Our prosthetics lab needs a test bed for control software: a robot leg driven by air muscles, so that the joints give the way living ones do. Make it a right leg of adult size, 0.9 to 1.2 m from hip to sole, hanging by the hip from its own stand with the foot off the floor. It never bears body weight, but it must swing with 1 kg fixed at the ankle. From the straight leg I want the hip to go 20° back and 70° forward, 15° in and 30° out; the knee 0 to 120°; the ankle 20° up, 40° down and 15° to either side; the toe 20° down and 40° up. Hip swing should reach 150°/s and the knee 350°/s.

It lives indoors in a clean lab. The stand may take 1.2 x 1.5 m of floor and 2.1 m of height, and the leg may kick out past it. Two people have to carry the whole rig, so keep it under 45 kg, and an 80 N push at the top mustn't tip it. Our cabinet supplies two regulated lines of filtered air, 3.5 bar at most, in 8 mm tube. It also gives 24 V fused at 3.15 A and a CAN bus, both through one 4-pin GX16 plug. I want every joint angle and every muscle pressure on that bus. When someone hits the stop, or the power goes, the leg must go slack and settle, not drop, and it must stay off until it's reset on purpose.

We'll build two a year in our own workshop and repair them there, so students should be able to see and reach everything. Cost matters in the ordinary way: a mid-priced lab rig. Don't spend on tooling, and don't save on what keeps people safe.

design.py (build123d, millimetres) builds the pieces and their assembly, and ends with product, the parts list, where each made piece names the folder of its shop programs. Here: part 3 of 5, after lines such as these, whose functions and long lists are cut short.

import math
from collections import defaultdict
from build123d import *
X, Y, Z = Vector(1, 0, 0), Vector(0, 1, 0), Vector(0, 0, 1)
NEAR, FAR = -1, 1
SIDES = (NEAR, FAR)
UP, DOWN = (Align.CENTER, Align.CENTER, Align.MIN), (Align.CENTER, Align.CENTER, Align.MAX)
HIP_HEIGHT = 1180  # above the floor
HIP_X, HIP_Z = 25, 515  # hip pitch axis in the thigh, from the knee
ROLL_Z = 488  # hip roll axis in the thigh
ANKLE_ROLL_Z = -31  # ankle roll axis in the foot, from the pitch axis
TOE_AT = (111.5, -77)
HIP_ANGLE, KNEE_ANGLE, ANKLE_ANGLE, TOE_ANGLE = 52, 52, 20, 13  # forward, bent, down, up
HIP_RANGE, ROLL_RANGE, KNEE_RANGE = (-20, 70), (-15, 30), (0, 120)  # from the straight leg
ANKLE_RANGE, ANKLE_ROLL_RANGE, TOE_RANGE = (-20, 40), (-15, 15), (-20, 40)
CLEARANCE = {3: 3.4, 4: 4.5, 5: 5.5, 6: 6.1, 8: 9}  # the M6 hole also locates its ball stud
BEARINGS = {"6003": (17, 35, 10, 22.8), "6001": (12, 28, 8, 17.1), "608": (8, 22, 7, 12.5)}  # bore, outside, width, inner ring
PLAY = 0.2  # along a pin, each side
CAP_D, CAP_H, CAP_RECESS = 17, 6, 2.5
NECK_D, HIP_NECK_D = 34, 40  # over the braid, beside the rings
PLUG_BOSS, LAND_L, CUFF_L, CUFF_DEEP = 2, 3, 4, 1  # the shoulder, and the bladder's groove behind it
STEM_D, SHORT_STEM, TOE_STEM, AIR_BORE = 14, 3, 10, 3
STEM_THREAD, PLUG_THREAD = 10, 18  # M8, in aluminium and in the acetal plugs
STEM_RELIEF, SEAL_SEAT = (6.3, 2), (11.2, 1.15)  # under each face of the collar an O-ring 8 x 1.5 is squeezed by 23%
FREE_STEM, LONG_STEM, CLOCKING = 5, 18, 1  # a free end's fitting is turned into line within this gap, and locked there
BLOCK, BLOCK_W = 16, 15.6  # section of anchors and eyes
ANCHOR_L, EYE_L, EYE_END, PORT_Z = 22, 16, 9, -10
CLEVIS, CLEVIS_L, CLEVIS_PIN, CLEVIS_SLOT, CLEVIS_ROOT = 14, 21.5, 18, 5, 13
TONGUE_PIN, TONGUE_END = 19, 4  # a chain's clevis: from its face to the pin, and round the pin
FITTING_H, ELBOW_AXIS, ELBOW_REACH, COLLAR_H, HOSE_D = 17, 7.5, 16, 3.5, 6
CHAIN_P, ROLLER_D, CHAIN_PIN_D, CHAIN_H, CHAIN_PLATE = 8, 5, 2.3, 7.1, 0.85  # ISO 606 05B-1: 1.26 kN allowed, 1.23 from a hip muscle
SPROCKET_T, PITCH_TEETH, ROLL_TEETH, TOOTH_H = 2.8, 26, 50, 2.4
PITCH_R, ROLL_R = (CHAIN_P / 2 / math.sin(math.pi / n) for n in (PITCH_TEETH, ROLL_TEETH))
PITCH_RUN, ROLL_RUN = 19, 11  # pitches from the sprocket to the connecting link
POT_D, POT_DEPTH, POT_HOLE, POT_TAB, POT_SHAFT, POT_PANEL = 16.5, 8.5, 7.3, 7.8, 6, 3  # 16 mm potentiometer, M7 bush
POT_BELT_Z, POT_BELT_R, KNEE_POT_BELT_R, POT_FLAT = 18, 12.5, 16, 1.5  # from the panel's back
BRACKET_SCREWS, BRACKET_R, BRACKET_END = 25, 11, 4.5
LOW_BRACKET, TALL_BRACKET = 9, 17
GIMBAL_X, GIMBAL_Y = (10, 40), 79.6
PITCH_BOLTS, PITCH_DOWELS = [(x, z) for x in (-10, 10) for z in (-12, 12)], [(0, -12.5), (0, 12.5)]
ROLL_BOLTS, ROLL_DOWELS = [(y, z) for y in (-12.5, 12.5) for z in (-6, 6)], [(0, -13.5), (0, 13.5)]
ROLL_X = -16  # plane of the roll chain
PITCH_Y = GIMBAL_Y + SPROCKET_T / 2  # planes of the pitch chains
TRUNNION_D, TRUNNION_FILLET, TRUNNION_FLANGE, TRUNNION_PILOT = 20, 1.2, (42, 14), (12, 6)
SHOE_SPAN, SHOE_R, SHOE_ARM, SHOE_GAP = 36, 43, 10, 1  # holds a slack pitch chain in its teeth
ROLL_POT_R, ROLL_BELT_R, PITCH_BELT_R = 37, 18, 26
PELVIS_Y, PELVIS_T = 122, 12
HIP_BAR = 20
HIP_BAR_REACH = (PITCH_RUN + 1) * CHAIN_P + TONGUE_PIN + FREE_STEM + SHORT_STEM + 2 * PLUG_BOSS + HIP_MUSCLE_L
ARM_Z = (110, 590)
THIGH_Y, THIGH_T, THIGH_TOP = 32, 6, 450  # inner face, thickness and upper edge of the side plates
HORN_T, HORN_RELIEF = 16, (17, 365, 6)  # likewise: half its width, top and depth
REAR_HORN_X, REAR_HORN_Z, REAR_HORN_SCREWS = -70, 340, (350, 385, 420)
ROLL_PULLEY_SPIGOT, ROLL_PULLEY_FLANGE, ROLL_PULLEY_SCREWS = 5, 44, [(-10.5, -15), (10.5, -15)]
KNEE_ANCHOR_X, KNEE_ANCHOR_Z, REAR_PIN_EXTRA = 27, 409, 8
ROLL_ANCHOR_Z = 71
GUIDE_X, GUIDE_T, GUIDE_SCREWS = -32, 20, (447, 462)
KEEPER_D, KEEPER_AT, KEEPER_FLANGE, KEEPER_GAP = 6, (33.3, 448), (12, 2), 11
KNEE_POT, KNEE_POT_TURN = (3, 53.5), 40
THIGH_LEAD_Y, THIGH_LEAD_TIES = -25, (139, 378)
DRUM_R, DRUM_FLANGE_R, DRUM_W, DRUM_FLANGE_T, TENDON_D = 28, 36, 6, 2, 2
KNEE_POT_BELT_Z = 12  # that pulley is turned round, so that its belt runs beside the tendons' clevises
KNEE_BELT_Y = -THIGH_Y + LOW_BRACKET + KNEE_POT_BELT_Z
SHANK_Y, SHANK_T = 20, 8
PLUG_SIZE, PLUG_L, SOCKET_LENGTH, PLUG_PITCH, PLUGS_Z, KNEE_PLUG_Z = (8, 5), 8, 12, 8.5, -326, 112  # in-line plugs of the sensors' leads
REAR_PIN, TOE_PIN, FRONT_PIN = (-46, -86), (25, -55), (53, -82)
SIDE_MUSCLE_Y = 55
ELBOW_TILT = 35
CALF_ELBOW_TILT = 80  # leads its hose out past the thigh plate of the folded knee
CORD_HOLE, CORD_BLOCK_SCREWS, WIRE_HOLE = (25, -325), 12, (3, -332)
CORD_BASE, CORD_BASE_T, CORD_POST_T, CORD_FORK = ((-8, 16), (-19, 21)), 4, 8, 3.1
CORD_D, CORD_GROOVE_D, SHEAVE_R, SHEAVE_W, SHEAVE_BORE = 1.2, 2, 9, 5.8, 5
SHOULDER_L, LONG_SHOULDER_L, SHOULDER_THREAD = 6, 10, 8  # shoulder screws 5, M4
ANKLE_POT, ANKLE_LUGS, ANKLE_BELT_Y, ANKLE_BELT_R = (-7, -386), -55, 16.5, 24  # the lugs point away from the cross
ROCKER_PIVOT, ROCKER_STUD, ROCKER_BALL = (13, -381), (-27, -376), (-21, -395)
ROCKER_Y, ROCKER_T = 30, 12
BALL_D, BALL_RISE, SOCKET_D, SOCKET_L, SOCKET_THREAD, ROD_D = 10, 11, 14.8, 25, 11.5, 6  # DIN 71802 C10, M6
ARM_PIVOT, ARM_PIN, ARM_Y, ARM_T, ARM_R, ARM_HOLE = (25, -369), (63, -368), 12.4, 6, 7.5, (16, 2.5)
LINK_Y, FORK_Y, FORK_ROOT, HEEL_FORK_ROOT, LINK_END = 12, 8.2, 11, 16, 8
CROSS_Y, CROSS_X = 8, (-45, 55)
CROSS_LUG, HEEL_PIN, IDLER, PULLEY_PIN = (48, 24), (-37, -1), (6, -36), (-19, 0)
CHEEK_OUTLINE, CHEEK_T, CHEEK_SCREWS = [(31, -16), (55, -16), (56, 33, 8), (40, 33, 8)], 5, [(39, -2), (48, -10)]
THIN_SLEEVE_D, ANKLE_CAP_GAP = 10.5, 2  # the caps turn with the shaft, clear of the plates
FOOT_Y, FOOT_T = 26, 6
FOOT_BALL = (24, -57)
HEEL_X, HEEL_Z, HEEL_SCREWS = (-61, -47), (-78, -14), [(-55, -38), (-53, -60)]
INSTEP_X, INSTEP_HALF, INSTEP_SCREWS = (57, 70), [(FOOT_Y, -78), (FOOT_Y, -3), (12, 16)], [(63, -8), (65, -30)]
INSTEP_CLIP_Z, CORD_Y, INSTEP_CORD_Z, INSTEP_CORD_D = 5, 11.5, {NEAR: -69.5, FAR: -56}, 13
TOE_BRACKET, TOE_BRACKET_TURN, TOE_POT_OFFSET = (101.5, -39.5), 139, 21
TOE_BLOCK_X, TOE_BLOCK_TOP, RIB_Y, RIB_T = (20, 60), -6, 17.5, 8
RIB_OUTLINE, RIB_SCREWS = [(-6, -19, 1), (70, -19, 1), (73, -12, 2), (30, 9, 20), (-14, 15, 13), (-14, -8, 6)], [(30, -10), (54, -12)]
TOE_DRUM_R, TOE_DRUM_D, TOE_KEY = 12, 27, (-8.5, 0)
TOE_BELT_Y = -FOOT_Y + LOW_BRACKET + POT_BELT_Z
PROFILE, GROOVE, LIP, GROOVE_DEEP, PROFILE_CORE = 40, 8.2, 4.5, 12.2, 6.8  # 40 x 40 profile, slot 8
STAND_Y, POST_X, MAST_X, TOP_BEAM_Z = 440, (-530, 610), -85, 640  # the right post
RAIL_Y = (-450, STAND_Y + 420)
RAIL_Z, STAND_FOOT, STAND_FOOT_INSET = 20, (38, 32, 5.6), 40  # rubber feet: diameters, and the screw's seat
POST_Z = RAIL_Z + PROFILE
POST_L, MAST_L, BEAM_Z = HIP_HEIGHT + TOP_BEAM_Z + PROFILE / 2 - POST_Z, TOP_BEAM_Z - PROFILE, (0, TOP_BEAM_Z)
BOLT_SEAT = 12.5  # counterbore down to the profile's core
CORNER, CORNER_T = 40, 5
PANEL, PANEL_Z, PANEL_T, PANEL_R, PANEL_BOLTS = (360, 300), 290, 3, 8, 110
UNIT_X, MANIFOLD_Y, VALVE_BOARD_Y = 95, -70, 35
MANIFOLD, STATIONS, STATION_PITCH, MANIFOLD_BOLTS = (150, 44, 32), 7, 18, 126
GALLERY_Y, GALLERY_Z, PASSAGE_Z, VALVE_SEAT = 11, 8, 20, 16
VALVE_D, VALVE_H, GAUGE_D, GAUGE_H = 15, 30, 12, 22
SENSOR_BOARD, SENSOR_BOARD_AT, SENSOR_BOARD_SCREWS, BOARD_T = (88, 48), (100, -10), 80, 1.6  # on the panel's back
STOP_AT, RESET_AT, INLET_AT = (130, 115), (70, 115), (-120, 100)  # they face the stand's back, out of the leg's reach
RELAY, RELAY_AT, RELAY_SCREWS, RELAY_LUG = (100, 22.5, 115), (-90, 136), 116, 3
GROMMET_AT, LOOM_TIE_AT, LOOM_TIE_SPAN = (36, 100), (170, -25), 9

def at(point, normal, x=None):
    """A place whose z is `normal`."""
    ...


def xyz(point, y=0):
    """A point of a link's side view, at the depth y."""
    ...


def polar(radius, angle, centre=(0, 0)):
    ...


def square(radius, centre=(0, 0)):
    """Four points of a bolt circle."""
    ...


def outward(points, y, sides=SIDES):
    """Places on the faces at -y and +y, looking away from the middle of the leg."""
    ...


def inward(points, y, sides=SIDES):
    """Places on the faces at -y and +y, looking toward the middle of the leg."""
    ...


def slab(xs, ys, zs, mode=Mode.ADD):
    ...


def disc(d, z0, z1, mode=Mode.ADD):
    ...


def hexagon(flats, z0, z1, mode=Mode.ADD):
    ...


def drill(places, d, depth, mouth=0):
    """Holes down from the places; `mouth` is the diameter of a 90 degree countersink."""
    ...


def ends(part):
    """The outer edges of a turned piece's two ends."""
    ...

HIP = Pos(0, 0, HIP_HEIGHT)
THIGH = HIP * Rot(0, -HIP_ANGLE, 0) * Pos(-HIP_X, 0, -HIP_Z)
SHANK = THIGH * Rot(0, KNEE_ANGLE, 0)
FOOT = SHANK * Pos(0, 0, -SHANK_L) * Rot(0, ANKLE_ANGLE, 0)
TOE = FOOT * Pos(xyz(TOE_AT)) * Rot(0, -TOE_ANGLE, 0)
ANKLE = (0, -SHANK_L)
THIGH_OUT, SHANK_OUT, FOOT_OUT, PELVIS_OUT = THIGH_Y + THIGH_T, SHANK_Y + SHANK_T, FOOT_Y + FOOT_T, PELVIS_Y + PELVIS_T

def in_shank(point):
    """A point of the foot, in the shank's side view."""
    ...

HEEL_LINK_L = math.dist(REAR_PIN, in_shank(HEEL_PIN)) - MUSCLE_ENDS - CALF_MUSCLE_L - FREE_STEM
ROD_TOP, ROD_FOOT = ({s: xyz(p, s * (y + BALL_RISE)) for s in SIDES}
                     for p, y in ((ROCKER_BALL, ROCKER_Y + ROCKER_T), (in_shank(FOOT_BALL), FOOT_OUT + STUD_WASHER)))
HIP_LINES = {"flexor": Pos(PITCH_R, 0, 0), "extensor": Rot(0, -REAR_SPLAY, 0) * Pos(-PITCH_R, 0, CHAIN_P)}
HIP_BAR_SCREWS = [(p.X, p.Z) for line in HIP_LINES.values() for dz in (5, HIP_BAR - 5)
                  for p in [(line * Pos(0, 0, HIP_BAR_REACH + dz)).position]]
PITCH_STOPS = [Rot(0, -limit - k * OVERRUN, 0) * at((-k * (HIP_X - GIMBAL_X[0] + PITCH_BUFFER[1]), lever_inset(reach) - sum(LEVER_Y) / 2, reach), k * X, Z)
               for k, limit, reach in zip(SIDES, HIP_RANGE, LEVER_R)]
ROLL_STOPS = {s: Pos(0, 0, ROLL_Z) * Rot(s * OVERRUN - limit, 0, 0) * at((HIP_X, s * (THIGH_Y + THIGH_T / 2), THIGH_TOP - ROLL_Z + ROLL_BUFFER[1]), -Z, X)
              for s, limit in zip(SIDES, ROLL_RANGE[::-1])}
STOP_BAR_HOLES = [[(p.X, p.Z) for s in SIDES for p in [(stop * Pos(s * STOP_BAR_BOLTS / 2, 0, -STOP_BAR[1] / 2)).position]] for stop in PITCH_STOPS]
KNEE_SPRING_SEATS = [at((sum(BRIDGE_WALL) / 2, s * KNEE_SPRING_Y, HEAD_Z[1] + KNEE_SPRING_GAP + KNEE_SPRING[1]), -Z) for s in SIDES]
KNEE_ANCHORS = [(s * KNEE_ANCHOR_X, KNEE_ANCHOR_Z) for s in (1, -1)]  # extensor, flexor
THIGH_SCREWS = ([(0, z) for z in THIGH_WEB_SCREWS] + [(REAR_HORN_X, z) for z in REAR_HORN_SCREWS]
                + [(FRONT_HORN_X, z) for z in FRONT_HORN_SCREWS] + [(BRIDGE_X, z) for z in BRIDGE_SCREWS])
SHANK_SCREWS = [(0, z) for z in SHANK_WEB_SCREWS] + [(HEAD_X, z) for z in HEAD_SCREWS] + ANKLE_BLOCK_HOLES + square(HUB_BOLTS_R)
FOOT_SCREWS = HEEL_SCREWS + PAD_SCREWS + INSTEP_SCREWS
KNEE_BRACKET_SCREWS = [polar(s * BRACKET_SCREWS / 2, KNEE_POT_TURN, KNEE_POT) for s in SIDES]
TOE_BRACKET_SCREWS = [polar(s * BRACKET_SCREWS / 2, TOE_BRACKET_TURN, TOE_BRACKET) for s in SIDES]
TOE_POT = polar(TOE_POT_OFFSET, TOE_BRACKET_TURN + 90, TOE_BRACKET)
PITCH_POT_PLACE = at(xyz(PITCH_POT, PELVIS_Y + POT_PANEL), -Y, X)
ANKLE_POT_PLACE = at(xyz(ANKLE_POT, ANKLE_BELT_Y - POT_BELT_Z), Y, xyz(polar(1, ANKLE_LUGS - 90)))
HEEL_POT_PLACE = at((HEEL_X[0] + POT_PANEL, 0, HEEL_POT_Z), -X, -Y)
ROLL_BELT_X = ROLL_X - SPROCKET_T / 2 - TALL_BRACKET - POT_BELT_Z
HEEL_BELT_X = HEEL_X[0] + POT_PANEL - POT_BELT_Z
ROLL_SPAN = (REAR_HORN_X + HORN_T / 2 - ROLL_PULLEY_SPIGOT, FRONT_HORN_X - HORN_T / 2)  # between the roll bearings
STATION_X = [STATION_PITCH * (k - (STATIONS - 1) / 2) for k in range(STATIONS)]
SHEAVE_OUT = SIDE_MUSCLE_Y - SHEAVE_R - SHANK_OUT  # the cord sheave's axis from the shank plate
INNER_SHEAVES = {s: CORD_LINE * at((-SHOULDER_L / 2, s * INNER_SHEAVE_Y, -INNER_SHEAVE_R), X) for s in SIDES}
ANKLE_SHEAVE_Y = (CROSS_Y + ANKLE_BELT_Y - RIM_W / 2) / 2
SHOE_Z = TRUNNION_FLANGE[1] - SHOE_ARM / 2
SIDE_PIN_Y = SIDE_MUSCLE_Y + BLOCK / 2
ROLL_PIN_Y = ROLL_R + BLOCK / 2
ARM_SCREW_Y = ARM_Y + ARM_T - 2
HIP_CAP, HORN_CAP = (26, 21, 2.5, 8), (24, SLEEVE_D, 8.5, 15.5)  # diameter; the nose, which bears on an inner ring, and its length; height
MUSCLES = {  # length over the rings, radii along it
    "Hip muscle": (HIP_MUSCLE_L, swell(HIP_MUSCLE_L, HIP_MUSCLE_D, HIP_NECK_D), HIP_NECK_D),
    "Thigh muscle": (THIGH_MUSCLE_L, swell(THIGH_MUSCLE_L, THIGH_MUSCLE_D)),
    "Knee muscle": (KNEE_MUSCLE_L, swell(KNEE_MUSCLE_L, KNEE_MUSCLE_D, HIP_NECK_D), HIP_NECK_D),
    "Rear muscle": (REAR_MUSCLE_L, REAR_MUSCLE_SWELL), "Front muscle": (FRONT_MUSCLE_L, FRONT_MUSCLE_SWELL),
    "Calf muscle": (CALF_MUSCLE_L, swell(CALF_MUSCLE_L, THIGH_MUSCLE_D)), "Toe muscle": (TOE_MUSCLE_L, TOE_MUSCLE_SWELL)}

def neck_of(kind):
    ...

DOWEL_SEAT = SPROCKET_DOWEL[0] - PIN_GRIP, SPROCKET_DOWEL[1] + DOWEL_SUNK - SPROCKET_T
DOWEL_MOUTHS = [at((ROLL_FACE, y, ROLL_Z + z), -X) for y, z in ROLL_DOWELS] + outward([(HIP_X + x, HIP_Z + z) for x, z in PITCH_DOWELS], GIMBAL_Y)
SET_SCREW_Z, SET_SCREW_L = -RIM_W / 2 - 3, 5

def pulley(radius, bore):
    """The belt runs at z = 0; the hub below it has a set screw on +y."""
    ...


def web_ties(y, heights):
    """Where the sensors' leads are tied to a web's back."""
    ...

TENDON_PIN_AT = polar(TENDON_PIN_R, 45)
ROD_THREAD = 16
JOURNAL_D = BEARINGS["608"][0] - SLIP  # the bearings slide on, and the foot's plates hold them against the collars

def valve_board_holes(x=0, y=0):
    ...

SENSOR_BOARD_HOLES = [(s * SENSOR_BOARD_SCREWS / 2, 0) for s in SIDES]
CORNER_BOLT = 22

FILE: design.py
def make_corner_bracket():
    with BuildPart() as part:  # its legs lie along +x and +z
        with BuildSketch(Plane.XZ):
            Polygon((0, 0), (CORNER, 0), (CORNER, CORNER_T), (CORNER_T, CORNER), (0, CORNER), align=None)
        extrude(amount=18, both=True)
        slab((CORNER_T, CORNER), (-14, 14), (CORNER_T, CORNER), Mode.SUBTRACT)
        drill([Pos(CORNER_BOLT, 0, CORNER_T), at((CORNER_T, 0, CORNER_BOLT), X)], CLEARANCE[8], CORNER_T)
    return part.part


def make_valve():
    with BuildPart() as part:  # the nose seals on the floor of its cavity
        disc(5, -VALVE_SEAT, -6)
        disc(8, -6, 0)
        hexagon(13, 0, 4)
        disc(VALVE_D, 4, VALVE_H)
        for s in SIDES:
            slab((2 * s, 2.5 * s), (-1.4, 1.4), (VALVE_H, VALVE_H + 4))
    return part.part


def make_pressure_sensor():
    with BuildPart() as part:
        disc(5, -4, 0)
        hexagon(GAUGE_D, 0, 5)
        disc(GAUGE_D - 0.5, 5, GAUGE_H)
        disc(1.5, -4, 3, Mode.SUBTRACT)
    return part.part


def make_port_fitting(kind):
    """What screws into a gallery's M10 x 1 port."""
    with BuildPart() as part:
        disc(10, -8, 0)
        hexagon(13, 0, 4)
        if kind == "inlet":
            disc(12.8, 4, 15)
            Hole(3)
            disc(8.2, 2, 15, Mode.SUBTRACT)
        elif kind == "silencer":
            with Locations((0, 0, 4)):
                Cone(5.5, 4, 11, align=UP)
            disc(6, -8, 12, Mode.SUBTRACT)
    return part.part


def make_stop_body():
    with BuildPart() as part:  # z = 0 is the panel's front
        disc(29.5, 0, 11)
        disc(22, -13, 0)
        disc(18.3, 5, 11, Mode.SUBTRACT)
    return part.part


def make_stop_head():
    with BuildPart() as part:
        disc(40, 20, 39)
        fillet(ends(part.part)[1], 9.5)
        disc(18.2, 10.2, 20)
    return part.part


def make_reset_head():
    with BuildPart() as part:
        disc(18.2, 9, 12)
        fillet(ends(part.part)[1], 0.8)
    return part.part


def make_stop_contacts(blocks):
    with BuildPart() as part:
        slab((-14.75, 14.75), (-14.75, 14.75), (-19, -13))
        with GridLocations(10, 0, blocks, 1):
            slab((-4.85, 4.85), (-19, 19), (-47, -19))
    return part.part


def make_safety_relay():
    with BuildPart() as part:
        Box(*RELAY, align=UP)
        Box(RELAY_SCREWS + 12, 12, RELAY_LUG, align=UP)
        drill([Pos(s * RELAY_SCREWS / 2, 0, RELAY_LUG) for s in SIDES], CLEARANCE[4], RELAY_LUG)
    return part.part


def make_socket():
    with BuildPart() as part:  # GX16-4; z = 0 is the panel's back
        disc(16, -7.5, 11.5)
        disc(19, -2.5, 0)
        disc(13.2, 1, 11.5, Mode.SUBTRACT)
        with Locations(*[(*p, -12) for p in square(3.8)]):
            Cylinder(0.75, 21.5, align=UP)
    return part.part


def make_standoff():
    with BuildPart() as part:
        hexagon(5.5, 0, STANDOFF_L)
        Hole(1.5)
    return part.part


STANDOFF_L = 12


# ================================================================ the leg put together
PLACES, BODIES = defaultdict(list), defaultdict(list, frame=[])
ORDER, JOINS, JOINTS, LOOPS, COUPLES, SLINGS, CABLES = ([] for _ in range(7))
NAMED = {}  # copies and places that later steps refer to
O = Location()
FLIP, ABOUT_FACE = Rot(180, 0, 0), Rot(0, 180, 0)
STUDS = {"Free stem": (FREE_STEM, "Stem nut"), "Long stem": (LONG_STEM, "Stem sleeve")}  # free length, and the lock nut on it


def rounded(vector):
    return [round(v, 4) + 0.0 for v in vector]


def point(frame, p=(0, 0, 0)):
    return rounded((frame * Pos(Vector(p))).position)


def direction(frame, v):
    return rounded((frame * Pos(Vector(v))).position - frame.position)


class Unit:
    """A sub-assembly. It notes the place, the body and the step of each copy that is put into it."""

    def __init__(self, name, frame, body):
        self.name, self.frame, self.body, self.steps = name, frame, body, []

    def copy(self, piece, place, body=None):
        PLACES[piece].append(self.frame * place)
        name = f"{piece}-{len(PLACES[piece])}"
        BODIES[body or self.body].append(name)
        return name

    def step(self, names, way, travel):
        self.steps.append({"put": names, "from": way, "travel": travel} if self.steps else {"put": names})

    def put(self, piece, place=O, way=None, travel=40, body=None):
        """One copy; it comes from `way`, or from its own +z."""
        name = self.copy(piece, place, body)
        self.step([name], direction(self.frame * place, Z) if way is None else direction(self.frame, way), travel)
        return name

    def screw(self, piece, places, travel=20, body=None):
        """Several copies, each from its own +z; those that come the same way share a step."""
        ways = defaultdict(list)
        for place in places:
            ways[tuple(direction(self.frame * place, Z))].append(self.copy(piece, place, body))
        for way, names in ways.items():
            self.step(names, list(way), travel)
        return [name for names in ways.values() for name in names]

    def together(self, parts, way, travel=30):
        """The parts of one bought unit."""
        names = [self.copy(*part) for part in parts]
        self.step(names, way, travel)
        return names

    def wind(self, piece, place, body=None, how="wound"):
        name = self.copy(piece, place, body)
        self.steps.append({"put": [name], "in_place": how})
        return name

    def fit(self, unit, way=Z, travel=100):
        ORDER.append({"group": unit.name, "steps": unit.steps})
        self.step(["@" + unit.name], direction(self.frame, way), travel)

    def bearing(self, size, mouth, depth, housing, shaft_body):
        """Presses a bearing `depth` deep into the seat whose mouth is given; returns its inner ring."""
        place = mouth * Pos(0, 0, -depth)
        outer, inner = self.together([(f"Bearing {size} outer", place), (f"Bearing {size} inner", place, shaft_body)], direction(self.frame * mouth, Z), 15)
        JOINS.append([outer, housing, "press"])
        return inner

    def caps(self, y, points, sides=SIDES, body=None):
        for place in outward(points, y, sides):
            self.put("Cap", place, travel=10, body=body)
            self.put("Cap screw", place * Pos(0, 0, CAP_H - CAP_RECESS), travel=15, body=body)

    def washers(self, y, points, body=None):
        for place in outward(points, y):
            self.put("Washer M4", place, travel=10, body=body)
            self.put("Pin screw", place * Pos(0, 0, 0.8), travel=12, body=body)

    def pin(self, piece, p, travel, body=None):
        return self.put(piece, at(xyz(p), -Y, X), travel=travel, body=body)

    def pot(self, joint, place, pulley="Pot pulley", rim=Pos(0, 0, POT_BELT_Z)):
        """A potentiometer with its nut and pulley; the place is the panel's back."""
        back, turning = direction(self.frame * place, -Z), joint + " pot"
        shaft = place * Rot(0, 0, 90)
        self.together([("Potentiometer", place), ("Potentiometer shaft", shaft, turning)], back, 30)
        self.put("Potentiometer nut", place, travel=20)
        NAMED[turning] = self.pulley(pulley, shaft * rim, POT_FLAT, turning, 15, direction(place, Z))
        NAMED[turning + " place"], NAMED[turning + " rim"] = self.frame * place, self.frame * place * rim
        joint_at(turning, "hinge", self.body, turning, self.frame * place, Z)

    def pulley(self, piece, place, shaft_r, body, travel, way=None):
        name = self.put(piece, place, way, travel, body)
        self.put("Set screw", place * at((0, shaft_r + SET_SCREW_L, SET_SCREW_Z), Y), travel=10, body=body)
        return name

    def belt(self, piece, joint, pulley, centre, body):
        """From a joint's pulley, whose belt plane holds `centre`, to that joint's potentiometer."""
        pot = NAMED[joint + " pot rim"]
        centre = Vector(point(self.frame, centre))
        place = at(centre, direction(pot, Z), pot.position - centre)
        belt = self.wind(piece, self.frame.inverse() * place, body)
        COUPLES.append({"follows": joint + " pot", "drive": joint, "between": [NAMED[joint + " pot"], pulley], "belt": belt})

    def fitting(self, place):
        self.together([("Fitting", place), ("Fitting collar", place * Pos(0, 0, FITTING_H))], direction(self.frame * place, Z), 10)
        return self.frame * place * Pos(0, 0, FITTING_H + COLLAR_H)

    def elbow(self, place, kind="Banjo"):
        mouth = place * at((0, ELBOW_REACH, ELBOW_AXIS), Y)
        self.together([(kind + " bolt", place), (kind + " body", place), (kind + " collar", mouth)], direction(self.frame * place, Z), 10)
        return self.frame * mouth * Pos(0, 0, COLLAR_H)

    def muscle(self, name, kind, top, stem, end):
        """Plugs, rings, sleeve and stems, down from the anchor's face `top`; returns the face of the free stem's lock nut."""
        length, size = MUSCLES[kind][0], "hip " if neck_of(kind) == HIP_NECK_D else ""
        ported, collar = ("Toe stem", TOE_STEM) if kind == "Toe muscle" else ("Short stem", SHORT_STEM)
        upper = top * Pos(0, 0, -collar)
        lower = upper * Pos(0, 0, -length - 2 * PLUG_BOSS) * FLIP
        faces = (upper, self.body), (lower, end)
        plugs = self.together([((size + piece).capitalize(), *face) for piece, face in zip(("port plug", "end plug"), faces)], None)
        rings = [self.put((size + "crimp ring").capitalize(), face * Pos(0, 0, -PLUG_BOSS), travel=15, body=body) for face, body in faces]
        sleeve = self.wind(kind, upper * Pos(0, 0, -PLUG_BOSS), end if kind == "Front muscle" else None, "threaded")
        JOINS.extend([sleeve, other, "crimp"] for other in plugs + rings)
        unit = Unit(self.name + " stem", self.frame * upper, self.body)
        unit.put(ported)
        unit.put("O-ring", Pos(0, 0, -SEAL_SEAT[1] / 2), -Z, PLUG_THREAD + 2)
        unit.put("O-ring", Pos(0, 0, collar + SEAL_SEAT[1] / 2), Z, STEM_THREAD + 2)
        self.fit(unit, Z, PLUG_THREAD + 4)
        free, nut = STUDS[stem]
        self.put(stem, lower * Pos(0, 0, free + STEM_THREAD), travel=PLUG_THREAD + 4, body=end)
        self.put(nut, lower * Pos(0, 0, CLOCKING), travel=free + STEM_THREAD + 4, body=end)
        SLINGS.append([sleeve, self.body, end])
        NAMED[name], NAMED[name + " kind"] = [sleeve, rings[1]], kind
        return lower * Pos(0, 0, free)

    def chain_run(self, piece, place, pitches, name):
        """The straight stretch of a chain, and the connecting link that joins it to a muscle's clevis."""
        run = self.wind(piece, place, name + " end")
        link = self.wind("Connecting link", place * Pos(0, pitches * CHAIN_P, 0), name + " end", "opened")
        JOINS.extend([link, other, "linked"] for other in (run, NAMED[name + " clevis"]))
        return run

    def coupling(self, y, z, way):
        """A sensor's own lead ends in a plug on a web's back; the socket above it belongs to the loom."""
        self.together(zip(("Lead plug", "Lead socket"), web_ties(y, (z, z + SOCKET_LENGTH))), direction(self.frame, way))

    def buffer(self, piece, place):
        """It is sold with its rubber bonded to the plate."""
        JOINS.append([*self.together([(piece, place), (piece + " plate", place)], direction(self.frame * place, Z), 28), "glue"])

    def dowel(self, piece, place, holder, body=None, travel=20):
        name = self.put(piece, place, travel=travel, body=body)
        JOINS.append([name, holder, "press"])
        return name


def joint_at(name, kind, on, moves, frame, axis, p=(0, 0, 0), limits=None):
    JOINTS.append({"name": name, "type": kind, "on": on, "moves": moves, "at": point(frame, p), "axis": direction(frame, axis),
                   **({"range": limits} if limits else {})})


def travel_of(limits, pose):
    return [limit - pose for limit in limits]


RANGES = {"hip pitch": travel_of(HIP_RANGE, HIP_ANGLE), "hip roll": list(ROLL_RANGE), "knee": travel_of(KNEE_RANGE, KNEE_ANGLE),
          "ankle pitch": travel_of(ANKLE_RANGE, ANKLE_ANGLE), "ankle roll": list(ANKLE_ROLL_RANGE), "toe": travel_of(TOE_RANGE, TOE_ANGLE)}


def stroke(name, on, frame, joint, ratio, **how):
    """A muscle's free end follows a joint; it counts positive as the muscle shortens.

    No guide holds that end: muscle and chain or cord pull it into line. It is given as a slide"""
    limits = sorted(ratio * angle for angle in RANGES[joint])
    joint_at(name, "slide", on, name + " end", frame, Z, limits=[math.floor(limits[0]), math.ceil(limits[1])])
    COUPLES.append({"follows": name, "drive": joint, "ratio": ratio, **how})


def aimed(frame, anchor, target, y, port=1):
    """A muscle's frame: at its anchor pin, -z toward the target, the air port forward (1) or back (-1)."""
    up = (xyz(anchor) - xyz(target)).normalized()
    return frame * at(xyz(anchor, y), up, Y.cross(up) * port * math.copysign(1, up.Z))


END_FITTINGS = {"Eye": EYE_L, "Heel link": HEEL_LINK_L, "Chain clevis": TONGUE_PIN, "Tendon clevis": CLEVIS_PIN}  # from the stem's face to the pin


def muscle_unit(name, kind, frame, bone, stem, end_piece, elbow=0, twist=0):
    """A muscle with its anchor, air fitting and end fitting. On a lever it swings about its pin; on a chain or tendon it stays in line.

    The air elbow's socket is turned by `elbow` degrees from along the muscle toward +y; None gives a straight fitting."""
    swings = "clevis" not in end_piece
    unit, end = Unit(name + " muscle", frame, name + " anchor" if swings else bone), name + " end"
    face = unit.muscle(name, kind, Pos(0, 0, -ANCHOR_L), stem, end)
    anchor = unit.put("Anchor", travel=14)
    JOINS.append([unit.put("Long bush", at((0, 6, 0), -Y, X), travel=20), anchor, "press"])
    port = at((BLOCK / 2, 0, PORT_Z), X, Y)
    NAMED[name + " air"] = (unit.body, unit.fitting(port) if elbow is None else unit.elbow(port * Rot(0, 0, -elbow * direction(frame, Y)[1])))
    place = face * Rot(0, 0, twist) * Pos(0, 0, END_FITTINGS[end_piece])
    NAMED[name + " clevis"] = fitting = unit.put(end_piece, place, travel=14, body=end)
    NAMED[name + " pin"] = frame * place
    if end_piece == "Tendon clevis":
        unit.dowel("Tendon pin", place * at((0, CLEVIS / 2, 0), -Y), fitting, end)
    return unit


def lever_muscle(name, unit, lever, swing, limits):
    joint_at(name + " swing", "hinge", "shank", unit.body, unit.frame, Y, limits=[-swing, swing])
    joint_at(name, "slide", unit.body, name + " end", unit.frame, Z, limits=limits)
    LOOPS.append({"between": [name + " end", lever], "at": point(NAMED[name + " pin"]), "axis": [0, 1, 0]})


SIDE_NAME = {NEAR: "near", FAR: "far"}


def sheave(unit, name, piece, screw, place, middle, way=None):
    """A cord sheave on its shoulder screw; the place is the face that the shoulder seats on."""
    unit.put(piece, place * Pos(0, 0, middle), way, 25, name)
    unit.put(screw, place, travel=22)
    joint_at(name, "hinge", unit.body, name, unit.frame * place, Z)


def roller(unit, name, piece, place, way, travel):
    """A cord's sheave that runs on a pin or sleeve of the ankle."""
    unit.put(piece, place, way, travel, name)
    joint_at(name, "hinge", unit.body, name, unit.frame * place, Z)


def build_toe():
    toe = Unit("toe", TOE, "toe")
    toe.put("Toe plate")
    for s in SIDES:
        if s == FAR:
            NAMED["toe drum"] = toe.put("Toe drum", at((0, 0, 0), Y, X), travel=45)
        rib = toe.put("Toe rib", Pos(0, s * (RIB_Y + RIB_T / 2), 0), s * Y, 20)
        JOINS.append([toe.put("Short bush", outward([(0, 0)], RIB_Y, [s])[0], travel=12), rib, "press"])
        toe.screw("Rib screw", outward(RIB_SCREWS, RIB_Y + RIB_T, [s]))
    toe.dowel("Drum dowel", at(xyz(TOE_KEY, 25), -Y), NAMED["toe drum"], travel=55)
    toe.screw("Cord screw", [at((TOE_DRUM_D / 2, s * CORD_Y, 0), X) for s in SIDES], 10)
    return toe


def build_foot():
    """The ankle cross, then the foot closed round it."""
    foot = Unit("foot", FOOT, "foot")
    cross = foot.put("Ankle cross", body="cross")
    for piece, x, s in zip(("Rear axle", "Front axle"), CROSS_X, SIDES):
        foot.dowel(piece, at((x, 0, ANKLE_ROLL_Z), s * X), cross, "cross")
    idlers = Unit(foot.name, FOOT, "cross")
    idlers.steps = foot.steps
    for s in SIDES:
        foot.put(f"{SIDE_NAME[s].title()} cheek", O, s * Y, 10, "cross")
        foot.screw("Cheek screw", outward(CHEEK_SCREWS, CROSS_Y + CHEEK_T, [s]), body="cross")
        idlers.put("Washer M4", outward([IDLER], CROSS_Y, [s])[0], travel=10)
        sheave(idlers, f"{SIDE_NAME[s]} idler", "Cord idler", "Shoulder screw", outward([IDLER], CROSS_Y + 0.8, [s])[0], SHOULDER_L / 2)
        roller(idlers, f"{SIDE_NAME[s]} ankle sheave", "Ankle sheave", outward([(0, 0)], ANKLE_SHEAVE_Y, [s])[0], None, 10)
    NAMED["ankle pulley"] = foot.put("Ankle pulley", at((0, 0, 0), Y, X), travel=15, body="cross")
    foot.dowel("Pulley dowel", at(xyz(PULLEY_PIN, 2), Y), cross, "cross")
    foot.put("Ankle inner sleeve", at((0, 0, 0), -Y, X), travel=15, body="cross")

    heel = Unit("heel block", FOOT, "foot")
    NAMED["heel block"] = heel.put("Heel block")
    heel.bearing("608", at((HEEL_X[1], 0, ANKLE_ROLL_Z), X), 7, NAMED["heel block"], "cross")
    heel.pot("ankle roll", HEEL_POT_PLACE)
    foot.fit(heel, -X, 45)
    heel_centre = (HEEL_BELT_X, 0, ANKLE_ROLL_Z)
    heel_pulley = foot.pulley("Heel pulley", at(heel_centre, -X, -Y), JOURNAL_D / 2, "cross", 20)
    foot.belt("Heel belt", "ankle roll", heel_pulley, heel_centre, "foot")
    instep = Unit("instep block", FOOT, "foot")
    block = instep.put("Instep block")
    instep.bearing("608", at((INSTEP_X[0], 0, ANKLE_ROLL_Z), -X), 7, block, "cross")
    instep.put("Short screw", at((INSTEP_X[1], 0, INSTEP_CLIP_Z), X), travel=15)
    foot.fit(instep, X, 20)

    near = Unit("near foot plate", FOOT, "foot")
    near.put("Near foot plate")
    sensor = Unit("toe sensor", FOOT, "foot")
    wall = at(xyz(TOE_POT, -FOOT_Y), Y, xyz(polar(1, TOE_BRACKET_TURN)))
    sensor.put("Toe pot bracket", wall)
    sensor.pot("toe", wall * Pos(0, 0, LOW_BRACKET))
    near.fit(sensor, Y, 20)
    near.screw("Plate screw", outward(TOE_BRACKET_SCREWS, FOOT_OUT, [NEAR]))
    foot.fit(near, -Y, 70)
    foot.put("Far foot plate", O, Y, 20)
    foot.put("Heel pad", O, -Z, 30)
    foot.screw("Plate screw", outward(FOOT_SCREWS, FOOT_OUT))
    foot.fit(build_toe(), X.rotate(Axis.Y, -TOE_ANGLE), 60)
    foot.pin("Toe pin", TOE_AT, 70)
    foot.washers(FOOT_OUT, [TOE_AT])
    foot.belt("Toe belt", "toe", NAMED["toe drum"], xyz(TOE_AT, TOE_BELT_Y), "foot")
    return foot


def shank_side(s):
    unit = Unit(f"{SIDE_NAME[s]} shank plate", SHANK, "shank")
    plate = unit.put(f"{SIDE_NAME[s].title()} shank plate")
    unit.bearing("608", inward([ANKLE], SHANK_Y, [s])[0], 7, plate, "cross")
    place = at(xyz(CORD_HOLE, s * SHANK_OUT), s * Y, -s * X)
    unit.put("Cord block", place, travel=10)
    unit.screw("Short screw", [place * Pos(0, k * CORD_BLOCK_SCREWS, CORD_BASE_T) for k in SIDES])
    sheave(unit, f"{SIDE_NAME[s]} sheave", "Cord sheave", "Long shoulder screw", place * at((CORD_FORK, SHEAVE_R, SHEAVE_OUT), -X), CORD_FORK, s * Y)
    return unit


def build_shank():
    shank = Unit("shank", SHANK, "shank")
    shank.fit(shank_side(FAR))
    NAMED["shank web"] = shank.put("Shank web", O, -Y)
    for k in (-1, 0, 1):
        shank.coupling(k * PLUG_PITCH, PLUGS_Z, -X)
    shank.put("Shank head", O, -Y)
    hub = Unit("knee hub", SHANK, "shank")
    NAMED["knee hub"] = hub.put("Knee hub", at((0, 0, 0), Y, X))
    for s in SIDES:
        if s == FAR:
            hub.put("Knee middle sleeve", at((0, BEARINGS["6001"][2] - SHANK_Y, 0), Y), body="thigh")
        hub.bearing("6001", outward([(0, 0)], SHANK_Y, [s])[0], 8, NAMED["knee hub"], "thigh")
    hub.dowel("Tendon dowel", at((0, 0, 0), Y, X) * Pos(*TENDON_PIN_AT, -DRUM_FLANGE_T), NAMED["knee hub"])
    shank.fit(hub, -Y, 50)

    block = Unit("ankle block", SHANK, "shank")
    block.put("Ankle block")
    block.pot("ankle pitch", ANKLE_POT_PLACE)
    for s, place in INNER_SHEAVES.items():
        sheave(block, f"{SIDE_NAME[s]} inner sheave", "Inner sheave", "Shoulder screw", place, SHOULDER_L / 2)
    block.pin("Arm pivot", ARM_PIVOT, 45)
    arms = [block.put("Guide arm", at(xyz(ARM_PIVOT, s * ARM_Y), s * Y, xyz(ARM_PIN) - xyz(ARM_PIVOT)), travel=15, body="guide arms") for s in SIDES]
    shank.fit(block, -Y, 50)
    shank.fit(shank_side(NEAR), -Y, 20)
    shank.screw("Plate screw", outward(SHANK_SCREWS, SHANK_OUT))
    shank.screw("Knee side sleeve", outward([(0, 0)], SHANK_Y), body="thigh")
    for s, name in SIDE_NAME.items():
        roller(shank, f"{name} roller", "Cord roller", outward([ROCKER_PIVOT], 0, [s])[0], (0.5 * X - Z).normalized(), 70)
    shank.pin("Rocker pin", ROCKER_PIVOT, 95)

    # The foot hangs on the ankle shaft.
    shank.fit(build_foot(), -Z, 80)
    shank.pin("Ankle shaft", ANKLE, 65, "cross")
    shank.screw("Ankle outer sleeve", outward([ANKLE], SHANK_Y + BEARINGS["608"][2]), 10, "cross")
    shank.caps(SHANK_OUT + ANKLE_CAP_GAP, [ANKLE], body="cross")
    shank.belt("Ankle belt", "ankle pitch", NAMED["ankle pulley"], xyz(ANKLE, ANKLE_BELT_Y), "shank")

    # The front muscle lifts the foot through the guide arms and the front link.
    lug = in_shank(CROSS_LUG)
    along = xyz(ARM_PIN) - xyz(lug)
    shank.put("Front link", at(xyz(ARM_PIN), along, Y.cross(along)), X, 50, "front link")
    shank.pin("Lug pin", lug, 40, "cross")
    shank.caps(CROSS_Y + CHEEK_T, [lug], body="cross")
    front = muscle_unit("front", "Front muscle", aimed(SHANK, FRONT_PIN, ARM_PIN, 0), "shank", "Free stem", "Eye", -ELBOW_TILT)
    front.screw("Inner anchor spacer", outward([(0, 0)], BLOCK / 2), 10)
    shank.fit(front, X, 60)
    arm_pin = shank.pin("Arm pin", ARM_PIN, 45, "guide arms")
    JOINS.extend([arm_pin, arm, "press"] for arm in arms)
    shank.washers(ARM_SCREW_Y, [ARM_PIN], "guide arms")
    joint_at("guide arms", "hinge", "shank", "guide arms", SHANK, Y, xyz(ARM_PIVOT), [-66, 30])
    joint_at("front link", "hinge", "guide arms", "front link", SHANK, Y, xyz(ARM_PIN), [-35, 62])
    LOOPS.append({"between": ["front link", "cross"], "at": point(SHANK, xyz(lug)), "axis": [0, 1, 0]})
    lever_muscle("front", front, "guide arms", 6, [-19, 35])

    # The calf muscle points the foot
    calf = muscle_unit("calf", "Calf muscle", aimed(SHANK, REAR_PIN, in_shank(HEEL_PIN), 0, -1), "shank", "Free stem", "Heel link", -CALF_ELBOW_TILT)
    shank.fit(calf, (Z - X).normalized(), 90)
    shank.pin("Heel pin", in_shank(HEEL_PIN), 40, "calf end")
    shank.washers(LINK_Y, [in_shank(HEEL_PIN)], "calf end")
    lever_muscle("calf", calf, "cross", 3, [-26, 13])
    for place in outward([REAR_PIN], BLOCK / 2):
        shank.put("Inner anchor spacer", place, Z, 130)
    shank.pin("Front anchor pin", FRONT_PIN, 65, front.body)  # it floats in the plates
    shank.washers(SHANK_OUT + PLAY, [FRONT_PIN], front.body)

    # Each rear muscle lifts one side of the foot through a rocker and a ball-ended rod; each short one pulls a toe cord.
    for p in (REAR_PIN, TOE_PIN):
        shank.pin("Shank anchor pin", p, 135)
        shank.screw("Side anchor spacer", outward([p], SHANK_OUT), 45)
    shank.screw("Rocker washer", outward([ROCKER_PIVOT], SHANK_OUT))
    for s, name in SIDE_NAME.items():
        rocker = Unit(f"{name} rocker", SHANK, f"{name} rocker")
        lever = rocker.put("Rocker", Pos(0, s * (ROCKER_Y + ROCKER_T / 2), 0))
        JOINS.append([rocker.put("Long bush", outward([ROCKER_PIVOT], ROCKER_Y, [s])[0], travel=15), lever, "press"])
        stud = outward([ROCKER_STUD], ROCKER_Y + ROCKER_T, [s])[0]
        rocker.dowel("Rocker stud", stud, lever)
        rocker.put("Stud spacer", stud, travel=25)
        shank.fit(rocker, s * Y, 20)
        joint_at(rocker.body, "hinge", "shank", rocker.body, SHANK, Y, xyz(ROCKER_PIVOT, s * (ROCKER_Y + ROCKER_T / 2)), [-30, 30])

        rod = Unit(f"{name} rod", SHANK, f"{name} rod")
        down = (ROD_FOOT[s] - ROD_TOP[s]).normalized()
        rod.put("Ankle rod", at((ROD_TOP[s] + ROD_FOOT[s]) / 2, down))
        for ball, way, body in ((ROD_TOP[s], down, rocker.body), (ROD_FOOT[s], -down, "foot")):
            socket = at(ball, s * (Y - down * down.Y), way)
            rod.put("Lock nut", socket * at((SOCKET_L, 0, 0), X), -way, ROD_THREAD)
            rod.together([("Ball socket", socket), ("Ball stud", at(ball, s * Y, X), body)], direction(SHANK, -way), 15)
        rod.put("Washer M6", outward([in_shank(FOOT_BALL)], FOOT_OUT, [s])[0], -s * Y, 15, "foot")
        shank.fit(rod, s * Y, 20)
        shank.put("Ball stud nut", inward([in_shank(FOOT_BALL)], FOOT_Y, [s])[0], travel=8, body="foot")
        joint_at(rod.body, "ball", rocker.body, rod.body, SHANK, down, ROD_TOP[s], {"tilt": [-15, 15], "lean": [-35, 35], "turn": [-15, 15]})
        LOOPS.append({"type": "ball", "between": [rod.body, "foot"], "at": point(SHANK, ROD_FOOT[s]), "axis": direction(SHANK, down)})

        rear = muscle_unit(f"{name} rear", "Rear muscle", aimed(SHANK, REAR_PIN, ROCKER_STUD, s * SIDE_MUSCLE_Y), "shank", "Long stem", "Eye", s * ELBOW_TILT)
        shank.fit(rear, s * Y, 30)
        shank.caps(SIDE_PIN_Y, [ROCKER_STUD], [s], rocker.body)
        lever_muscle(f"{name} rear", rear, rocker.body, 3, [-21, 21])

        toe = muscle_unit(f"{name} toe", "Toe muscle", aimed(SHANK, TOE_PIN, CORD_HOLE, s * SIDE_MUSCLE_Y, -1), "shank", "Free stem", "Tendon clevis", s * ELBOW_TILT)
        shank.fit(toe, s * Y, 30)
        stroke(f"{name} toe", "shank", toe.frame, "toe", s * math.radians(TOE_DRUM_R), cable=True)
    shank.caps(SIDE_PIN_Y, [REAR_PIN, TOE_PIN])
    shank.caps(ROCKER_Y + ROCKER_T + PLAY, [ROCKER_PIVOT])
    return shank


def thigh_side(s):
    unit = Unit(f"{SIDE_NAME[s]} thigh plate", THIGH, "thigh")
    NAMED["thigh plate", s] = unit.put(f"{SIDE_NAME[s].title()} thigh plate")
    unit.put("Chain guide", at((GUIDE_X, s * THIGH_OUT, 0), Z, s * X), s * Y, 10)
    unit.screw("Black screw", inward([(GUIDE_X, z) for z in GUIDE_SCREWS], THIGH_Y, [s]))
    keeper = at((GUIDE_X + GUIDE_T / 2, s * (THIGH_OUT + KEEPER_AT[0]), KEEPER_AT[1]), X)
    unit.put("Chain keeper", keeper, travel=10)
    unit.put("Keeper screw", keeper * Pos(0, 0, KEEPER_GAP + KEEPER_FLANGE[1]), travel=30)
    if s == NEAR:
        sensor = Unit("knee sensor", THIGH, "thigh")
        wall = at(xyz(KNEE_POT, -THIGH_Y), Y, xyz(polar(1, KNEE_POT_TURN)))
        sensor.put("Knee pot bracket", wall)
        sensor.pot("knee", wall * Pos(0, 0, LOW_BRACKET), "Knee pot pulley", Pos(0, 0, KNEE_POT_BELT_Z) * ABOUT_FACE)
        unit.fit(sensor, Y, 20)
        unit.screw("Black screw", outward(KNEE_BRACKET_SCREWS, THIGH_OUT, [s]))
    return unit

def build_gimbal():
    unit = Unit("gimbal", THIGH, "gimbal")
    gimbal = unit.put("Gimbal")
    for mouth in DOWEL_MOUTHS:
        unit.dowel("Sprocket dowel", mouth * Pos(0, 0, -DOWEL_SEAT[1]), gimbal)
    for place in ROLL_STOPS.values():
        unit.buffer("Roll buffer", place)
    wheel = Unit("roll sprocket", THIGH, "gimbal")
    back = at((ROLL_X - SPROCKET_T / 2, 0, ROLL_Z), X, Y)
    wall = at((ROLL_X - SPROCKET_T / 2, 0, ROLL_Z + ROLL_POT_R), -X, Y)
    wheel.put("Roll pot bracket", wall)
    wheel.pot("hip roll", wall * Pos(0, 0, TALL_BRACKET))
    NAMED["roll sprocket"] = wheel.put("Roll sprocket", back, travel=10)
    wheel.screw("Plate screw", [back * Pos(s * BRACKET_SCREWS / 2, ROLL_POT_R, SPROCKET_T) for s in SIDES])
    unit.fit(wheel, -X, 15)
    unit.screw("Sprocket screw", [back * Pos(*p) * FLIP for p in ROLL_BOLTS], 15)
    for s in SIDES:
        place = THIGH.inverse() * HIP * at((0, s * PITCH_Y + SPROCKET_T / 2, 0), -Y, X)
        NAMED["pitch sprocket", s] = unit.put("Pitch sprocket", place, s * Y, 10)
        NAMED["trunnion", s] = face = at((HIP_X, s * (GIMBAL_Y + SPROCKET_T), HIP_Z), s * Y, -s * X)
        unit.put("Trunnion", face, travel=12)
        unit.screw("Trunnion screw", [face * Pos(*p, TRUNNION_FLANGE[1]) for p in PITCH_BOLTS], 35)
    NAMED["pitch pulley"] = unit.pulley("Pitch pulley", at((HIP_X, PITCH_BELT_Y, HIP_Z), -Y, X), TRUNNION_D / 2 - 0.01, "gimbal", 35, Y)
    return unit


PITCH_BELT_Y = PELVIS_Y + POT_PANEL - POT_BELT_Z


def build_leg():
    leg = Unit("leg", THIGH, "thigh")
    leg.fit(thigh_side(FAR))
    NAMED["thigh web"] = leg.put("Thigh web", O, -Y)
    bridge = leg.put("Knee bridge", O, -Y)
    for place in KNEE_SPRING_SEATS:
        leg.dowel("Knee buffer", place, bridge, travel=30)
    rear = Unit("rear horn", THIGH, "thigh")
    horn_copy = rear.put("Rear horn")
    mouth = at((REAR_HORN_X + HORN_T / 2, 0, ROLL_Z), X, Y)
    rear.bearing("6001", mouth, 8 + ROLL_PULLEY_SPIGOT, horn_copy, "gimbal")
    roll_pulley = rear.put("Roll pulley", mouth, travel=10)
    rear.screw("Pulley screw", [mouth * Pos(*p, -HORN_T) * FLIP for p in ROLL_PULLEY_SCREWS], 25)
    rear.put("Rear roll sleeve", mouth * Pos(0, 0, -ROLL_PULLEY_SPIGOT), travel=25, body="gimbal")
    leg.fit(rear, -Y, 80)
    front = Unit("front horn", THIGH, "thigh")
    horn_copy = front.put("Front horn")
    front.bearing("6001", at((ROLL_SPAN[1], 0, ROLL_Z), -X), 8, horn_copy, "gimbal")
    leg.fit(front, -Y, 80)

    # The knee's two muscles lie inside the thigh, before and behind its web.
    for anchor, name, s in zip(KNEE_ANCHORS, ("extensor", "flexor"), (1, -1)):
        leg.pin(f"{name.title()} pin", anchor, 100)
        leg.put("Knee anchor spacer", inward([anchor], THIGH_Y, [FAR])[0], travel=90)
        unit = muscle_unit(f"knee {name}", "Knee muscle", aimed(THIGH, anchor, (s * DRUM_R, 0), 0, s), "thigh", "Free stem", "Tendon clevis", 90)
        leg.fit(unit, -Y, 80)
        leg.put("Knee anchor spacer", outward([anchor], BLOCK / 2, [NEAR])[0], travel=50)
        stroke(f"knee {name}", "thigh", unit.frame, "knee", -s * math.radians(DRUM_R), cable=True)
    leg.coupling(THIGH_LEAD_Y, KNEE_PLUG_Z, -Y)
    leg.fit(thigh_side(NEAR), -Y, 70)
    leg.screw("Plate screw", outward(THIGH_SCREWS, THIGH_OUT))
    leg.screw("Flexor pin spacer", outward(KNEE_ANCHORS[1:], THIGH_OUT), 12)
    leg.caps(THIGH_OUT, KNEE_ANCHORS[:1])
    leg.caps(THIGH_OUT + REAR_PIN_EXTRA, KNEE_ANCHORS[1:])

    leg.fit(build_gimbal(), Z, 110)
    leg.put("Front roll sleeve", at((GIMBAL_X[1], 0, ROLL_Z), X), Z, 60, "gimbal")
    leg.put("Roll shaft", at((sum(ROLL_SPAN) / 2, 0, ROLL_Z), X), travel=155, body="gimbal")
    for x, s in zip(ROLL_SPAN, SIDES):
        place = at((x + s * BEARINGS["6001"][2], 0, ROLL_Z), s * X)
        leg.put("Horn cap", place, travel=12, body="gimbal")
        leg.put("Horn cap screw", place * Pos(0, 0, HORN_CAP[3] - CAP_RECESS), travel=25, body="gimbal")
    leg.belt("Roll belt", "hip roll", roll_pulley, (ROLL_BELT_X, 0, ROLL_Z), "gimbal")

    leg.fit(build_shank(), -Z.rotate(Axis.Y, KNEE_ANGLE), 120)
    leg.pin("Knee shaft", (0, 0), 85)
    leg.caps(THIGH_OUT, [(0, 0)])
    leg.belt("Knee belt", "knee", NAMED["knee hub"], (0, KNEE_BELT_Y, 0), "thigh")

    # The roll muscles lie outside the thigh; their chain runs over the gimbal's large sprocket.
    anchor = (ROLL_X, ROLL_ANCHOR_Z)
    leg.pin("Roll anchor pin", anchor, 150)
    leg.screw("Roll anchor spacer", outward([anchor], THIGH_OUT), 40)
    for s, name in SIDE_NAME.items():
        unit = muscle_unit(f"{name} roll", "Thigh muscle", aimed(THIGH, anchor, (ROLL_X, ROLL_Z), s * ROLL_R), "thigh", "Long stem", "Chain clevis", None, 90)
        leg.fit(unit, s * Y, 30)
        run = leg.chain_run("Roll chain run", at((ROLL_X, s * ROLL_R, ROLL_Z), X, -Y), ROLL_RUN, f"{name} roll")
        stroke(f"{name} roll", "thigh", unit.frame, "hip roll", -s * CHAIN_P * ROLL_TEETH / 360, between=[run, NAMED["roll sprocket"]])
    JOINS.append([leg.wind("Roll chain wrap", at((ROLL_X, 0, ROLL_Z), X, Y), "gimbal"), NAMED["roll sprocket"], "linked"])
    leg.caps(ROLL_PIN_Y, [anchor])
    return leg


PANEL_PLACE = HIP * at((MAST_X, STAND_Y - PROFILE / 2, PANEL_Z), -Y, X)
SENSOR_BOARD_PLACE = Pos(*SENSOR_BOARD_AT, -STANDOFF_L) * ABOUT_FACE
STOP_PLACE, RESET_PLACE = (Pos(*p) * ABOUT_FACE for p in (STOP_AT, RESET_AT))
MANIFOLD_OUTLETS = ("far hip extensor", "near hip extensor", "far hip flexor", "near hip flexor", "knee flexor", "knee extensor", "near roll",
                    "calf", "near rear", "near toe", "front", "far roll", "far rear", "far toe")


def build_panel():
    panel = Unit("valve panel", PANEL_PLACE, "frame")
    NAMED["panel"] = panel.put("Valve panel")
    panel.put("Grommet", Pos(*GROMMET_AT, PANEL_T), travel=10)
    holes = [SENSOR_BOARD_PLACE * Pos(*p) for p in SENSOR_BOARD_HOLES]
    panel.screw("Standoff", [hole * Pos(0, 0, -STANDOFF_L) for hole in holes], 10)
    panel.screw("Panel screw", [hole * Pos(0, 0, -STANDOFF_L - PANEL_T) * FLIP for hole in holes], 12)
    panel.put("Sensor board", SENSOR_BOARD_PLACE, travel=10)
    panel.screw("Board screw", [hole * Pos(0, 0, BOARD_T) for hole in holes], 12)
    length, height, thick = MANIFOLD
    outlets = iter(MANIFOLD_OUTLETS)
    for s, name in ((-1, "left"), (1, "right")):
        unit = Unit(f"{name} manifold", PANEL_PLACE * Pos(s * UNIT_X, MANIFOLD_Y, PANEL_T), "frame")
        unit.put("Manifold")
        unit.screw("Valve", [Pos(x, GALLERY_Y, thick) for x in STATION_X])
        unit.screw("Vent valve", [Pos(x, -GALLERY_Y, thick) for x in STATION_X])
        unit.screw("Pressure sensor", [at((x, height / 2, PASSAGE_Z), Y, X) for x in STATION_X], 10)
        for x, muscle in zip(STATION_X, outlets):  # the hip's and knee's muscles empty through throttles, so that a limp leg sinks and doesn't fall
            port = at((x, -height / 2, PASSAGE_Z), -Y, X)
            NAMED[muscle + " outlet"] = unit.elbow(port, "Throttle") if any(joint in muscle for joint in ("hip", "roll", "knee")) else unit.fitting(port)
        for k in SIDES:
            unit.put("Inlet fitting" if s == k else "Gallery plug", at((k * length / 2, GALLERY_Y, GALLERY_Z), k * X, Y), travel=12)
            unit.put("Silencer", at((k * length / 2, -GALLERY_Y, GALLERY_Z), k * X, Y), travel=12)
        panel.fit(unit, Z, 50)
        panel.screw("Sprocket screw", [Pos(s * UNIT_X + k * MANIFOLD_BOLTS / 2, MANIFOLD_Y, 0) * FLIP for k in SIDES], 15)
        holes = valve_board_holes(s * UNIT_X, VALVE_BOARD_Y)
        panel.screw("Standoff", [Pos(*p, PANEL_T) for p in holes], 10)
        panel.screw("Panel screw", [Pos(*p, 0) * FLIP for p in holes], 12)
        panel.put("Valve board", Pos(s * UNIT_X, VALVE_BOARD_Y, PANEL_T + STANDOFF_L), travel=10)
        panel.screw("Board screw", [Pos(*p, PANEL_T + STANDOFF_L + BOARD_T) for p in holes], 12)
    for name, place, press in (("Stop button", STOP_PLACE, 5), ("Reset button", RESET_PLACE, 3)):
        panel.together([(name + " body", place), (name + " head", place, name.lower())], direction(PANEL_PLACE, -Z), 20)
        joint_at(name.lower(), "slide", "frame", name.lower(), PANEL_PLACE * place, -Z, limits=[0, press])
        panel.put(name + " nut", place * Pos(0, 0, -PANEL_T) * FLIP, travel=15)
        panel.put(name + " contacts", place, Z, 10)
    panel.put("Supply socket", Pos(*INLET_AT, PANEL_T) * ABOUT_FACE, Z, 20)
    panel.put("Supply socket nut", Pos(*INLET_AT) * ABOUT_FACE, travel=12)
    panel.put("Safety relay", Pos(*RELAY_AT, PANEL_T), travel=20)
    lugs = [Pos(RELAY_AT[0] + s * RELAY_SCREWS / 2, RELAY_AT[1]) for s in SIDES]
    panel.screw("Sprocket screw", [lug * Pos(0, 0, PANEL_T + RELAY_LUG) for lug in lugs], 15)
    panel.screw("Relay nut", [lug * FLIP for lug in lugs], 10)
    return panel


def profile_bolt(unit, centre, way):
    unit.put("Profile bolt", at(Vector(centre) + way * (PROFILE / 2 - BOLT_SEAT), way), travel=60)


def corner_bracket(unit, place, travel=60):
    unit.put("Corner bracket", place, direction(place, (X + Z).normalized()), 20)
    for seat_place in (place * Pos(CORNER_BOLT, 0, CORNER_T), place * at((CORNER_T, 0, CORNER_BOLT), X)):
        unit.put("Bracket screw", seat_place, travel=travel)


def build_stand():
    stand = Unit("stand", O, "frame")
    sides = []
    knees = {s: [at((x - s * PROFILE / 2, STAND_Y, HIP_HEIGHT + z - PROFILE / 2), -Z, -s * X) for z in BEAM_Z] for x, s in zip(POST_X, SIDES)}
    rail_l, rail_z = RAIL_Y[1] - RAIL_Y[0], RAIL_Z + PROFILE / 2
    for x, s in zip(POST_X, SIDES):
        unit = Unit(f"{'left' if s < 0 else 'right'} post", O, "frame")
        rail = unit.put("Floor rail", at((x, RAIL_Y[0], rail_z), Y, -X))
        corners = [at((x, STAND_Y + k * PROFILE / 2, POST_Z), Z, k * Y) for k in SIDES]
        for corner, k in zip(corners, SIDES):
            unit.put("Slot nut", corner * Pos(CORNER_BOLT, 0, -LIP), k * Y, rail_l)
        post = unit.put("Post", at((x, STAND_Y, POST_Z), Z, -s * X))
        profile_bolt(unit, (x, STAND_Y, rail_z), -Z)
        for place in corners + knees[s]:
            unit.put("Slot nut", place * at((-LIP, 0, CORNER_BOLT), X, Z), Z, POST_L)
        for corner in corners:
            corner_bracket(unit, corner)
        unit.dowel("Profile cap", Pos(x, STAND_Y, POST_Z + POST_L), post)
        for y, k in zip(RAIL_Y, SIDES):
            foot = at((x, y - k * STAND_FOOT_INSET, RAIL_Z), -Z, Y)
            unit.put("Foot nut", foot * Pos(0, 0, -LIP), k * Y, 2 * STAND_FOOT_INSET)
            unit.put("Stand foot", foot, travel=10)
            unit.put("Foot screw", foot * Pos(0, 0, STAND_FOOT[2]), travel=35)
            unit.dowel("Profile cap", at((x, y, rail_z), k * Y, X), rail)
        sides.append(unit)

    # The mast stands between two beams, which take the hip's moments as a pair of forces.
    top = Unit("beam", HIP, "frame")
    corner = at((MAST_X + PROFILE / 2, STAND_Y, PROFILE / 2), Z, X)
    bolts = [at((MAST_X, STAND_Y - PROFILE / 2, PANEL_Z + k * PANEL_BOLTS), -Y, Z) for k in SIDES]
    top.put("Mast", at((MAST_X, STAND_Y, PROFILE / 2), Z, X))
    for place in [corner * at((0, 0, CORNER_BOLT), X, Z), *bolts]:
        top.put("Slot nut", place * Pos(0, 0, -LIP), Z, MAST_L)
    for level, (z, k) in enumerate(zip(BEAM_Z, SIDES)):
        top.put("Beam", at((POST_X[0] + PROFILE / 2, STAND_Y, z), X, -k * Y), k * Z, 20)
        profile_bolt(top, (MAST_X, STAND_Y, z), k * Z)
        for s in SIDES:
            top.put("Slot nut", HIP.inverse() * knees[s][level] * Pos(CORNER_BOLT, 0, -LIP), s * X, 2 * CORNER)
    top.put("Slot nut", corner * Pos(CORNER_BOLT, 0, -LIP), X, POST_X[1] - MAST_X)
    corner_bracket(top, corner)
    top.fit(build_panel(), -Y, 80)
    top.screw("Washer M8", [place * Pos(0, 0, PANEL_T) for place in bolts], 10)
    top.screw("Bracket screw", [place * Pos(0, 0, PANEL_T + 1.6) for place in bolts])
    for z in ARM_Z:
        top.put("Stand arm", at((MAST_X, PELVIS_OUT, z), Y, X), -Y, 20)
        profile_bolt(top, (MAST_X, STAND_Y, z), Y)
    stand.fit(sides[0])
    stand.fit(top, X, 50)
    stand.fit(sides[1], X, 50)
    for x, s in zip(POST_X, SIDES):
        for z, knee in zip(BEAM_Z, knees[s]):
            profile_bolt(stand, (x, STAND_Y, HIP_HEIGHT + z), s * X)
            corner_bracket(stand, knee)
    return stand


def buffer_bar(piece, stop):
    unit = Unit(piece.lower(), HIP, "frame")
    NAMED[unit.name] = unit.put(piece, at((stop.position.X, -PELVIS_Y, stop.position.Z), stop.z_axis.direction, Y))
    unit.buffer("Pitch buffer", stop)
    return unit


def pelvis_side(s):
    unit = Unit(f"{SIDE_NAME[s]} pelvis plate", HIP, "frame")
    plate = unit.put(f"{SIDE_NAME[s].title()} pelvis plate")
    unit.bearing("6003", inward([(0, 0)], PELVIS_Y, [s])[0], 10, plate, "gimbal")
    if s == FAR:
        unit.pot("hip pitch", PITCH_POT_PLACE)
    else:
        unit.fit(buffer_bar("Stop block", PITCH_STOPS[1]), Y, 10)
        unit.screw("Pelvis bolt", outward(STOP_BAR_HOLES[1], PELVIS_OUT, [s]), 35)
    return unit


def build_robot():
    joint_at("hip pitch", "hinge", "frame", "gimbal", HIP, -Y, limits=RANGES["hip pitch"])
    joint_at("hip roll", "hinge", "gimbal", "thigh", THIGH, -X, (0, 0, ROLL_Z), RANGES["hip roll"])
    joint_at("knee", "hinge", "thigh", "shank", SHANK, Y, limits=RANGES["knee"])
    joint_at("ankle pitch", "hinge", "shank", "cross", FOOT, Y, limits=RANGES["ankle pitch"])
    joint_at("ankle roll", "hinge", "cross", "foot", FOOT, X, (0, 0, ANKLE_ROLL_Z), RANGES["ankle roll"])
    joint_at("toe", "hinge", "foot", "toe", TOE, -Y, limits=RANGES["toe"])
    rig = Unit("rig", HIP, "frame")
    rig.steps = build_stand().steps
    rig.fit(pelvis_side(FAR), -Y, 30)
    rig.screw("Pelvis bolt", inward([(MAST_X, z) for z in ARM_Z], PELVIS_Y, [FAR]), 35)
    rig.fit(build_leg(), -Y, 300)
    rig.belt("Pitch belt", "hip pitch", NAMED["pitch pulley"], (0, PITCH_BELT_Y, 0), "frame")

    # Two pairs of muscles on the stand swing the leg, each muscle through a chain round one of the gimbal's small sprockets.
    for (name, line), sign in zip(HIP_LINES.items(), (1, -1)):
        names = {NEAR: f"hip {name}", FAR: f"far hip {name}"}
        unit = Unit(f"hip {name}s", HIP * line * Pos(0, 0, HIP_BAR_REACH), "frame")
        unit.put("Hip bar")
        for s, muscle in names.items():
            one = Unit(f"{SIDE_NAME[s]} hip {name}", unit.frame, "frame")
            face = one.muscle(muscle, "Hip muscle", Pos(0, s * PITCH_Y, 0), "Free stem", muscle + " end")
            NAMED[muscle + " clevis"] = one.put("Chain clevis", face * Pos(0, 0, TONGUE_PIN), travel=14, body=muscle + " end")
            unit.fit(one, -Z, 14)
            NAMED[one.name + " air"] = ("frame", unit.fitting(Pos(0, s * PITCH_Y, HIP_BAR)))
        rig.fit(unit, -Y, 280)
        for s, muscle in names.items():
            run = rig.chain_run("Pitch chain run", line * at((0, s * PITCH_Y, 0), -Y, X), PITCH_RUN, muscle)
            stroke(muscle, "frame", unit.frame * Pos(0, s * PITCH_Y, 0), "hip pitch", sign * CHAIN_P * PITCH_TEETH / 360, between=[run, NAMED["pitch sprocket", s]])
    for s in SIDES:
        JOINS.append([rig.wind("Pitch chain wrap", at((0, s * PITCH_Y, 0), Y, X), "gimbal"), NAMED["pitch sprocket", s], "linked"])
        trunnion = HIP.inverse() * THIGH * NAMED["trunnion", s]
        rig.put("Chain shoe", trunnion, direction(trunnion, -Y), 10, "gimbal")
        rig.put("Shoe screw", trunnion * at((0, -SHOE_R, SHOE_Z), -Y), travel=32, body="gimbal")
    rig.fit(buffer_bar("Tie bar", PITCH_STOPS[0]), -Y, 260)
    rig.fit(pelvis_side(NEAR), -Y, 100)
    rig.screw("Pelvis screw", outward(HIP_BAR_SCREWS, PELVIS_OUT), 30)
    rig.screw("Pelvis bolt", outward(STOP_BAR_HOLES[0], PELVIS_OUT), 35)
    for place in outward([(0, 0)], PELVIS_Y + BEARINGS["6003"][2]):
        rig.put("Hip cap", place, travel=12, body="gimbal")
        rig.put("Cap screw", place * Pos(0, 0, HIP_CAP[3] - CAP_RECESS), travel=20, body="gimbal")
    lay_hoses(rig)
    lay_tendons()
    lay_leads(rig)
    ORDER.extend(rig.steps)


# ================================================================ hoses, tendons and leads
FRAMES = {"frame": HIP, "gimbal": HIP, "thigh": THIGH, "shank": SHANK, "cross": FOOT, "foot": FOOT, "toe": TOE}


def way(body, *points, frame=None):
    return [[body, point(frame or FRAMES[body], p)] for p in points]


def cable(d, finish, through):
    CABLES.append({"d": d, "finish": finish, "through": through})


def straight(body, a, b):
    """Points that keep a lead on the line from a to b."""
    a, b = Vector(a), Vector(b)
    steps = math.ceil((b - a).length / 22)
    return way(body, *[a + (b - a) * k / steps for k in range(steps + 1)])
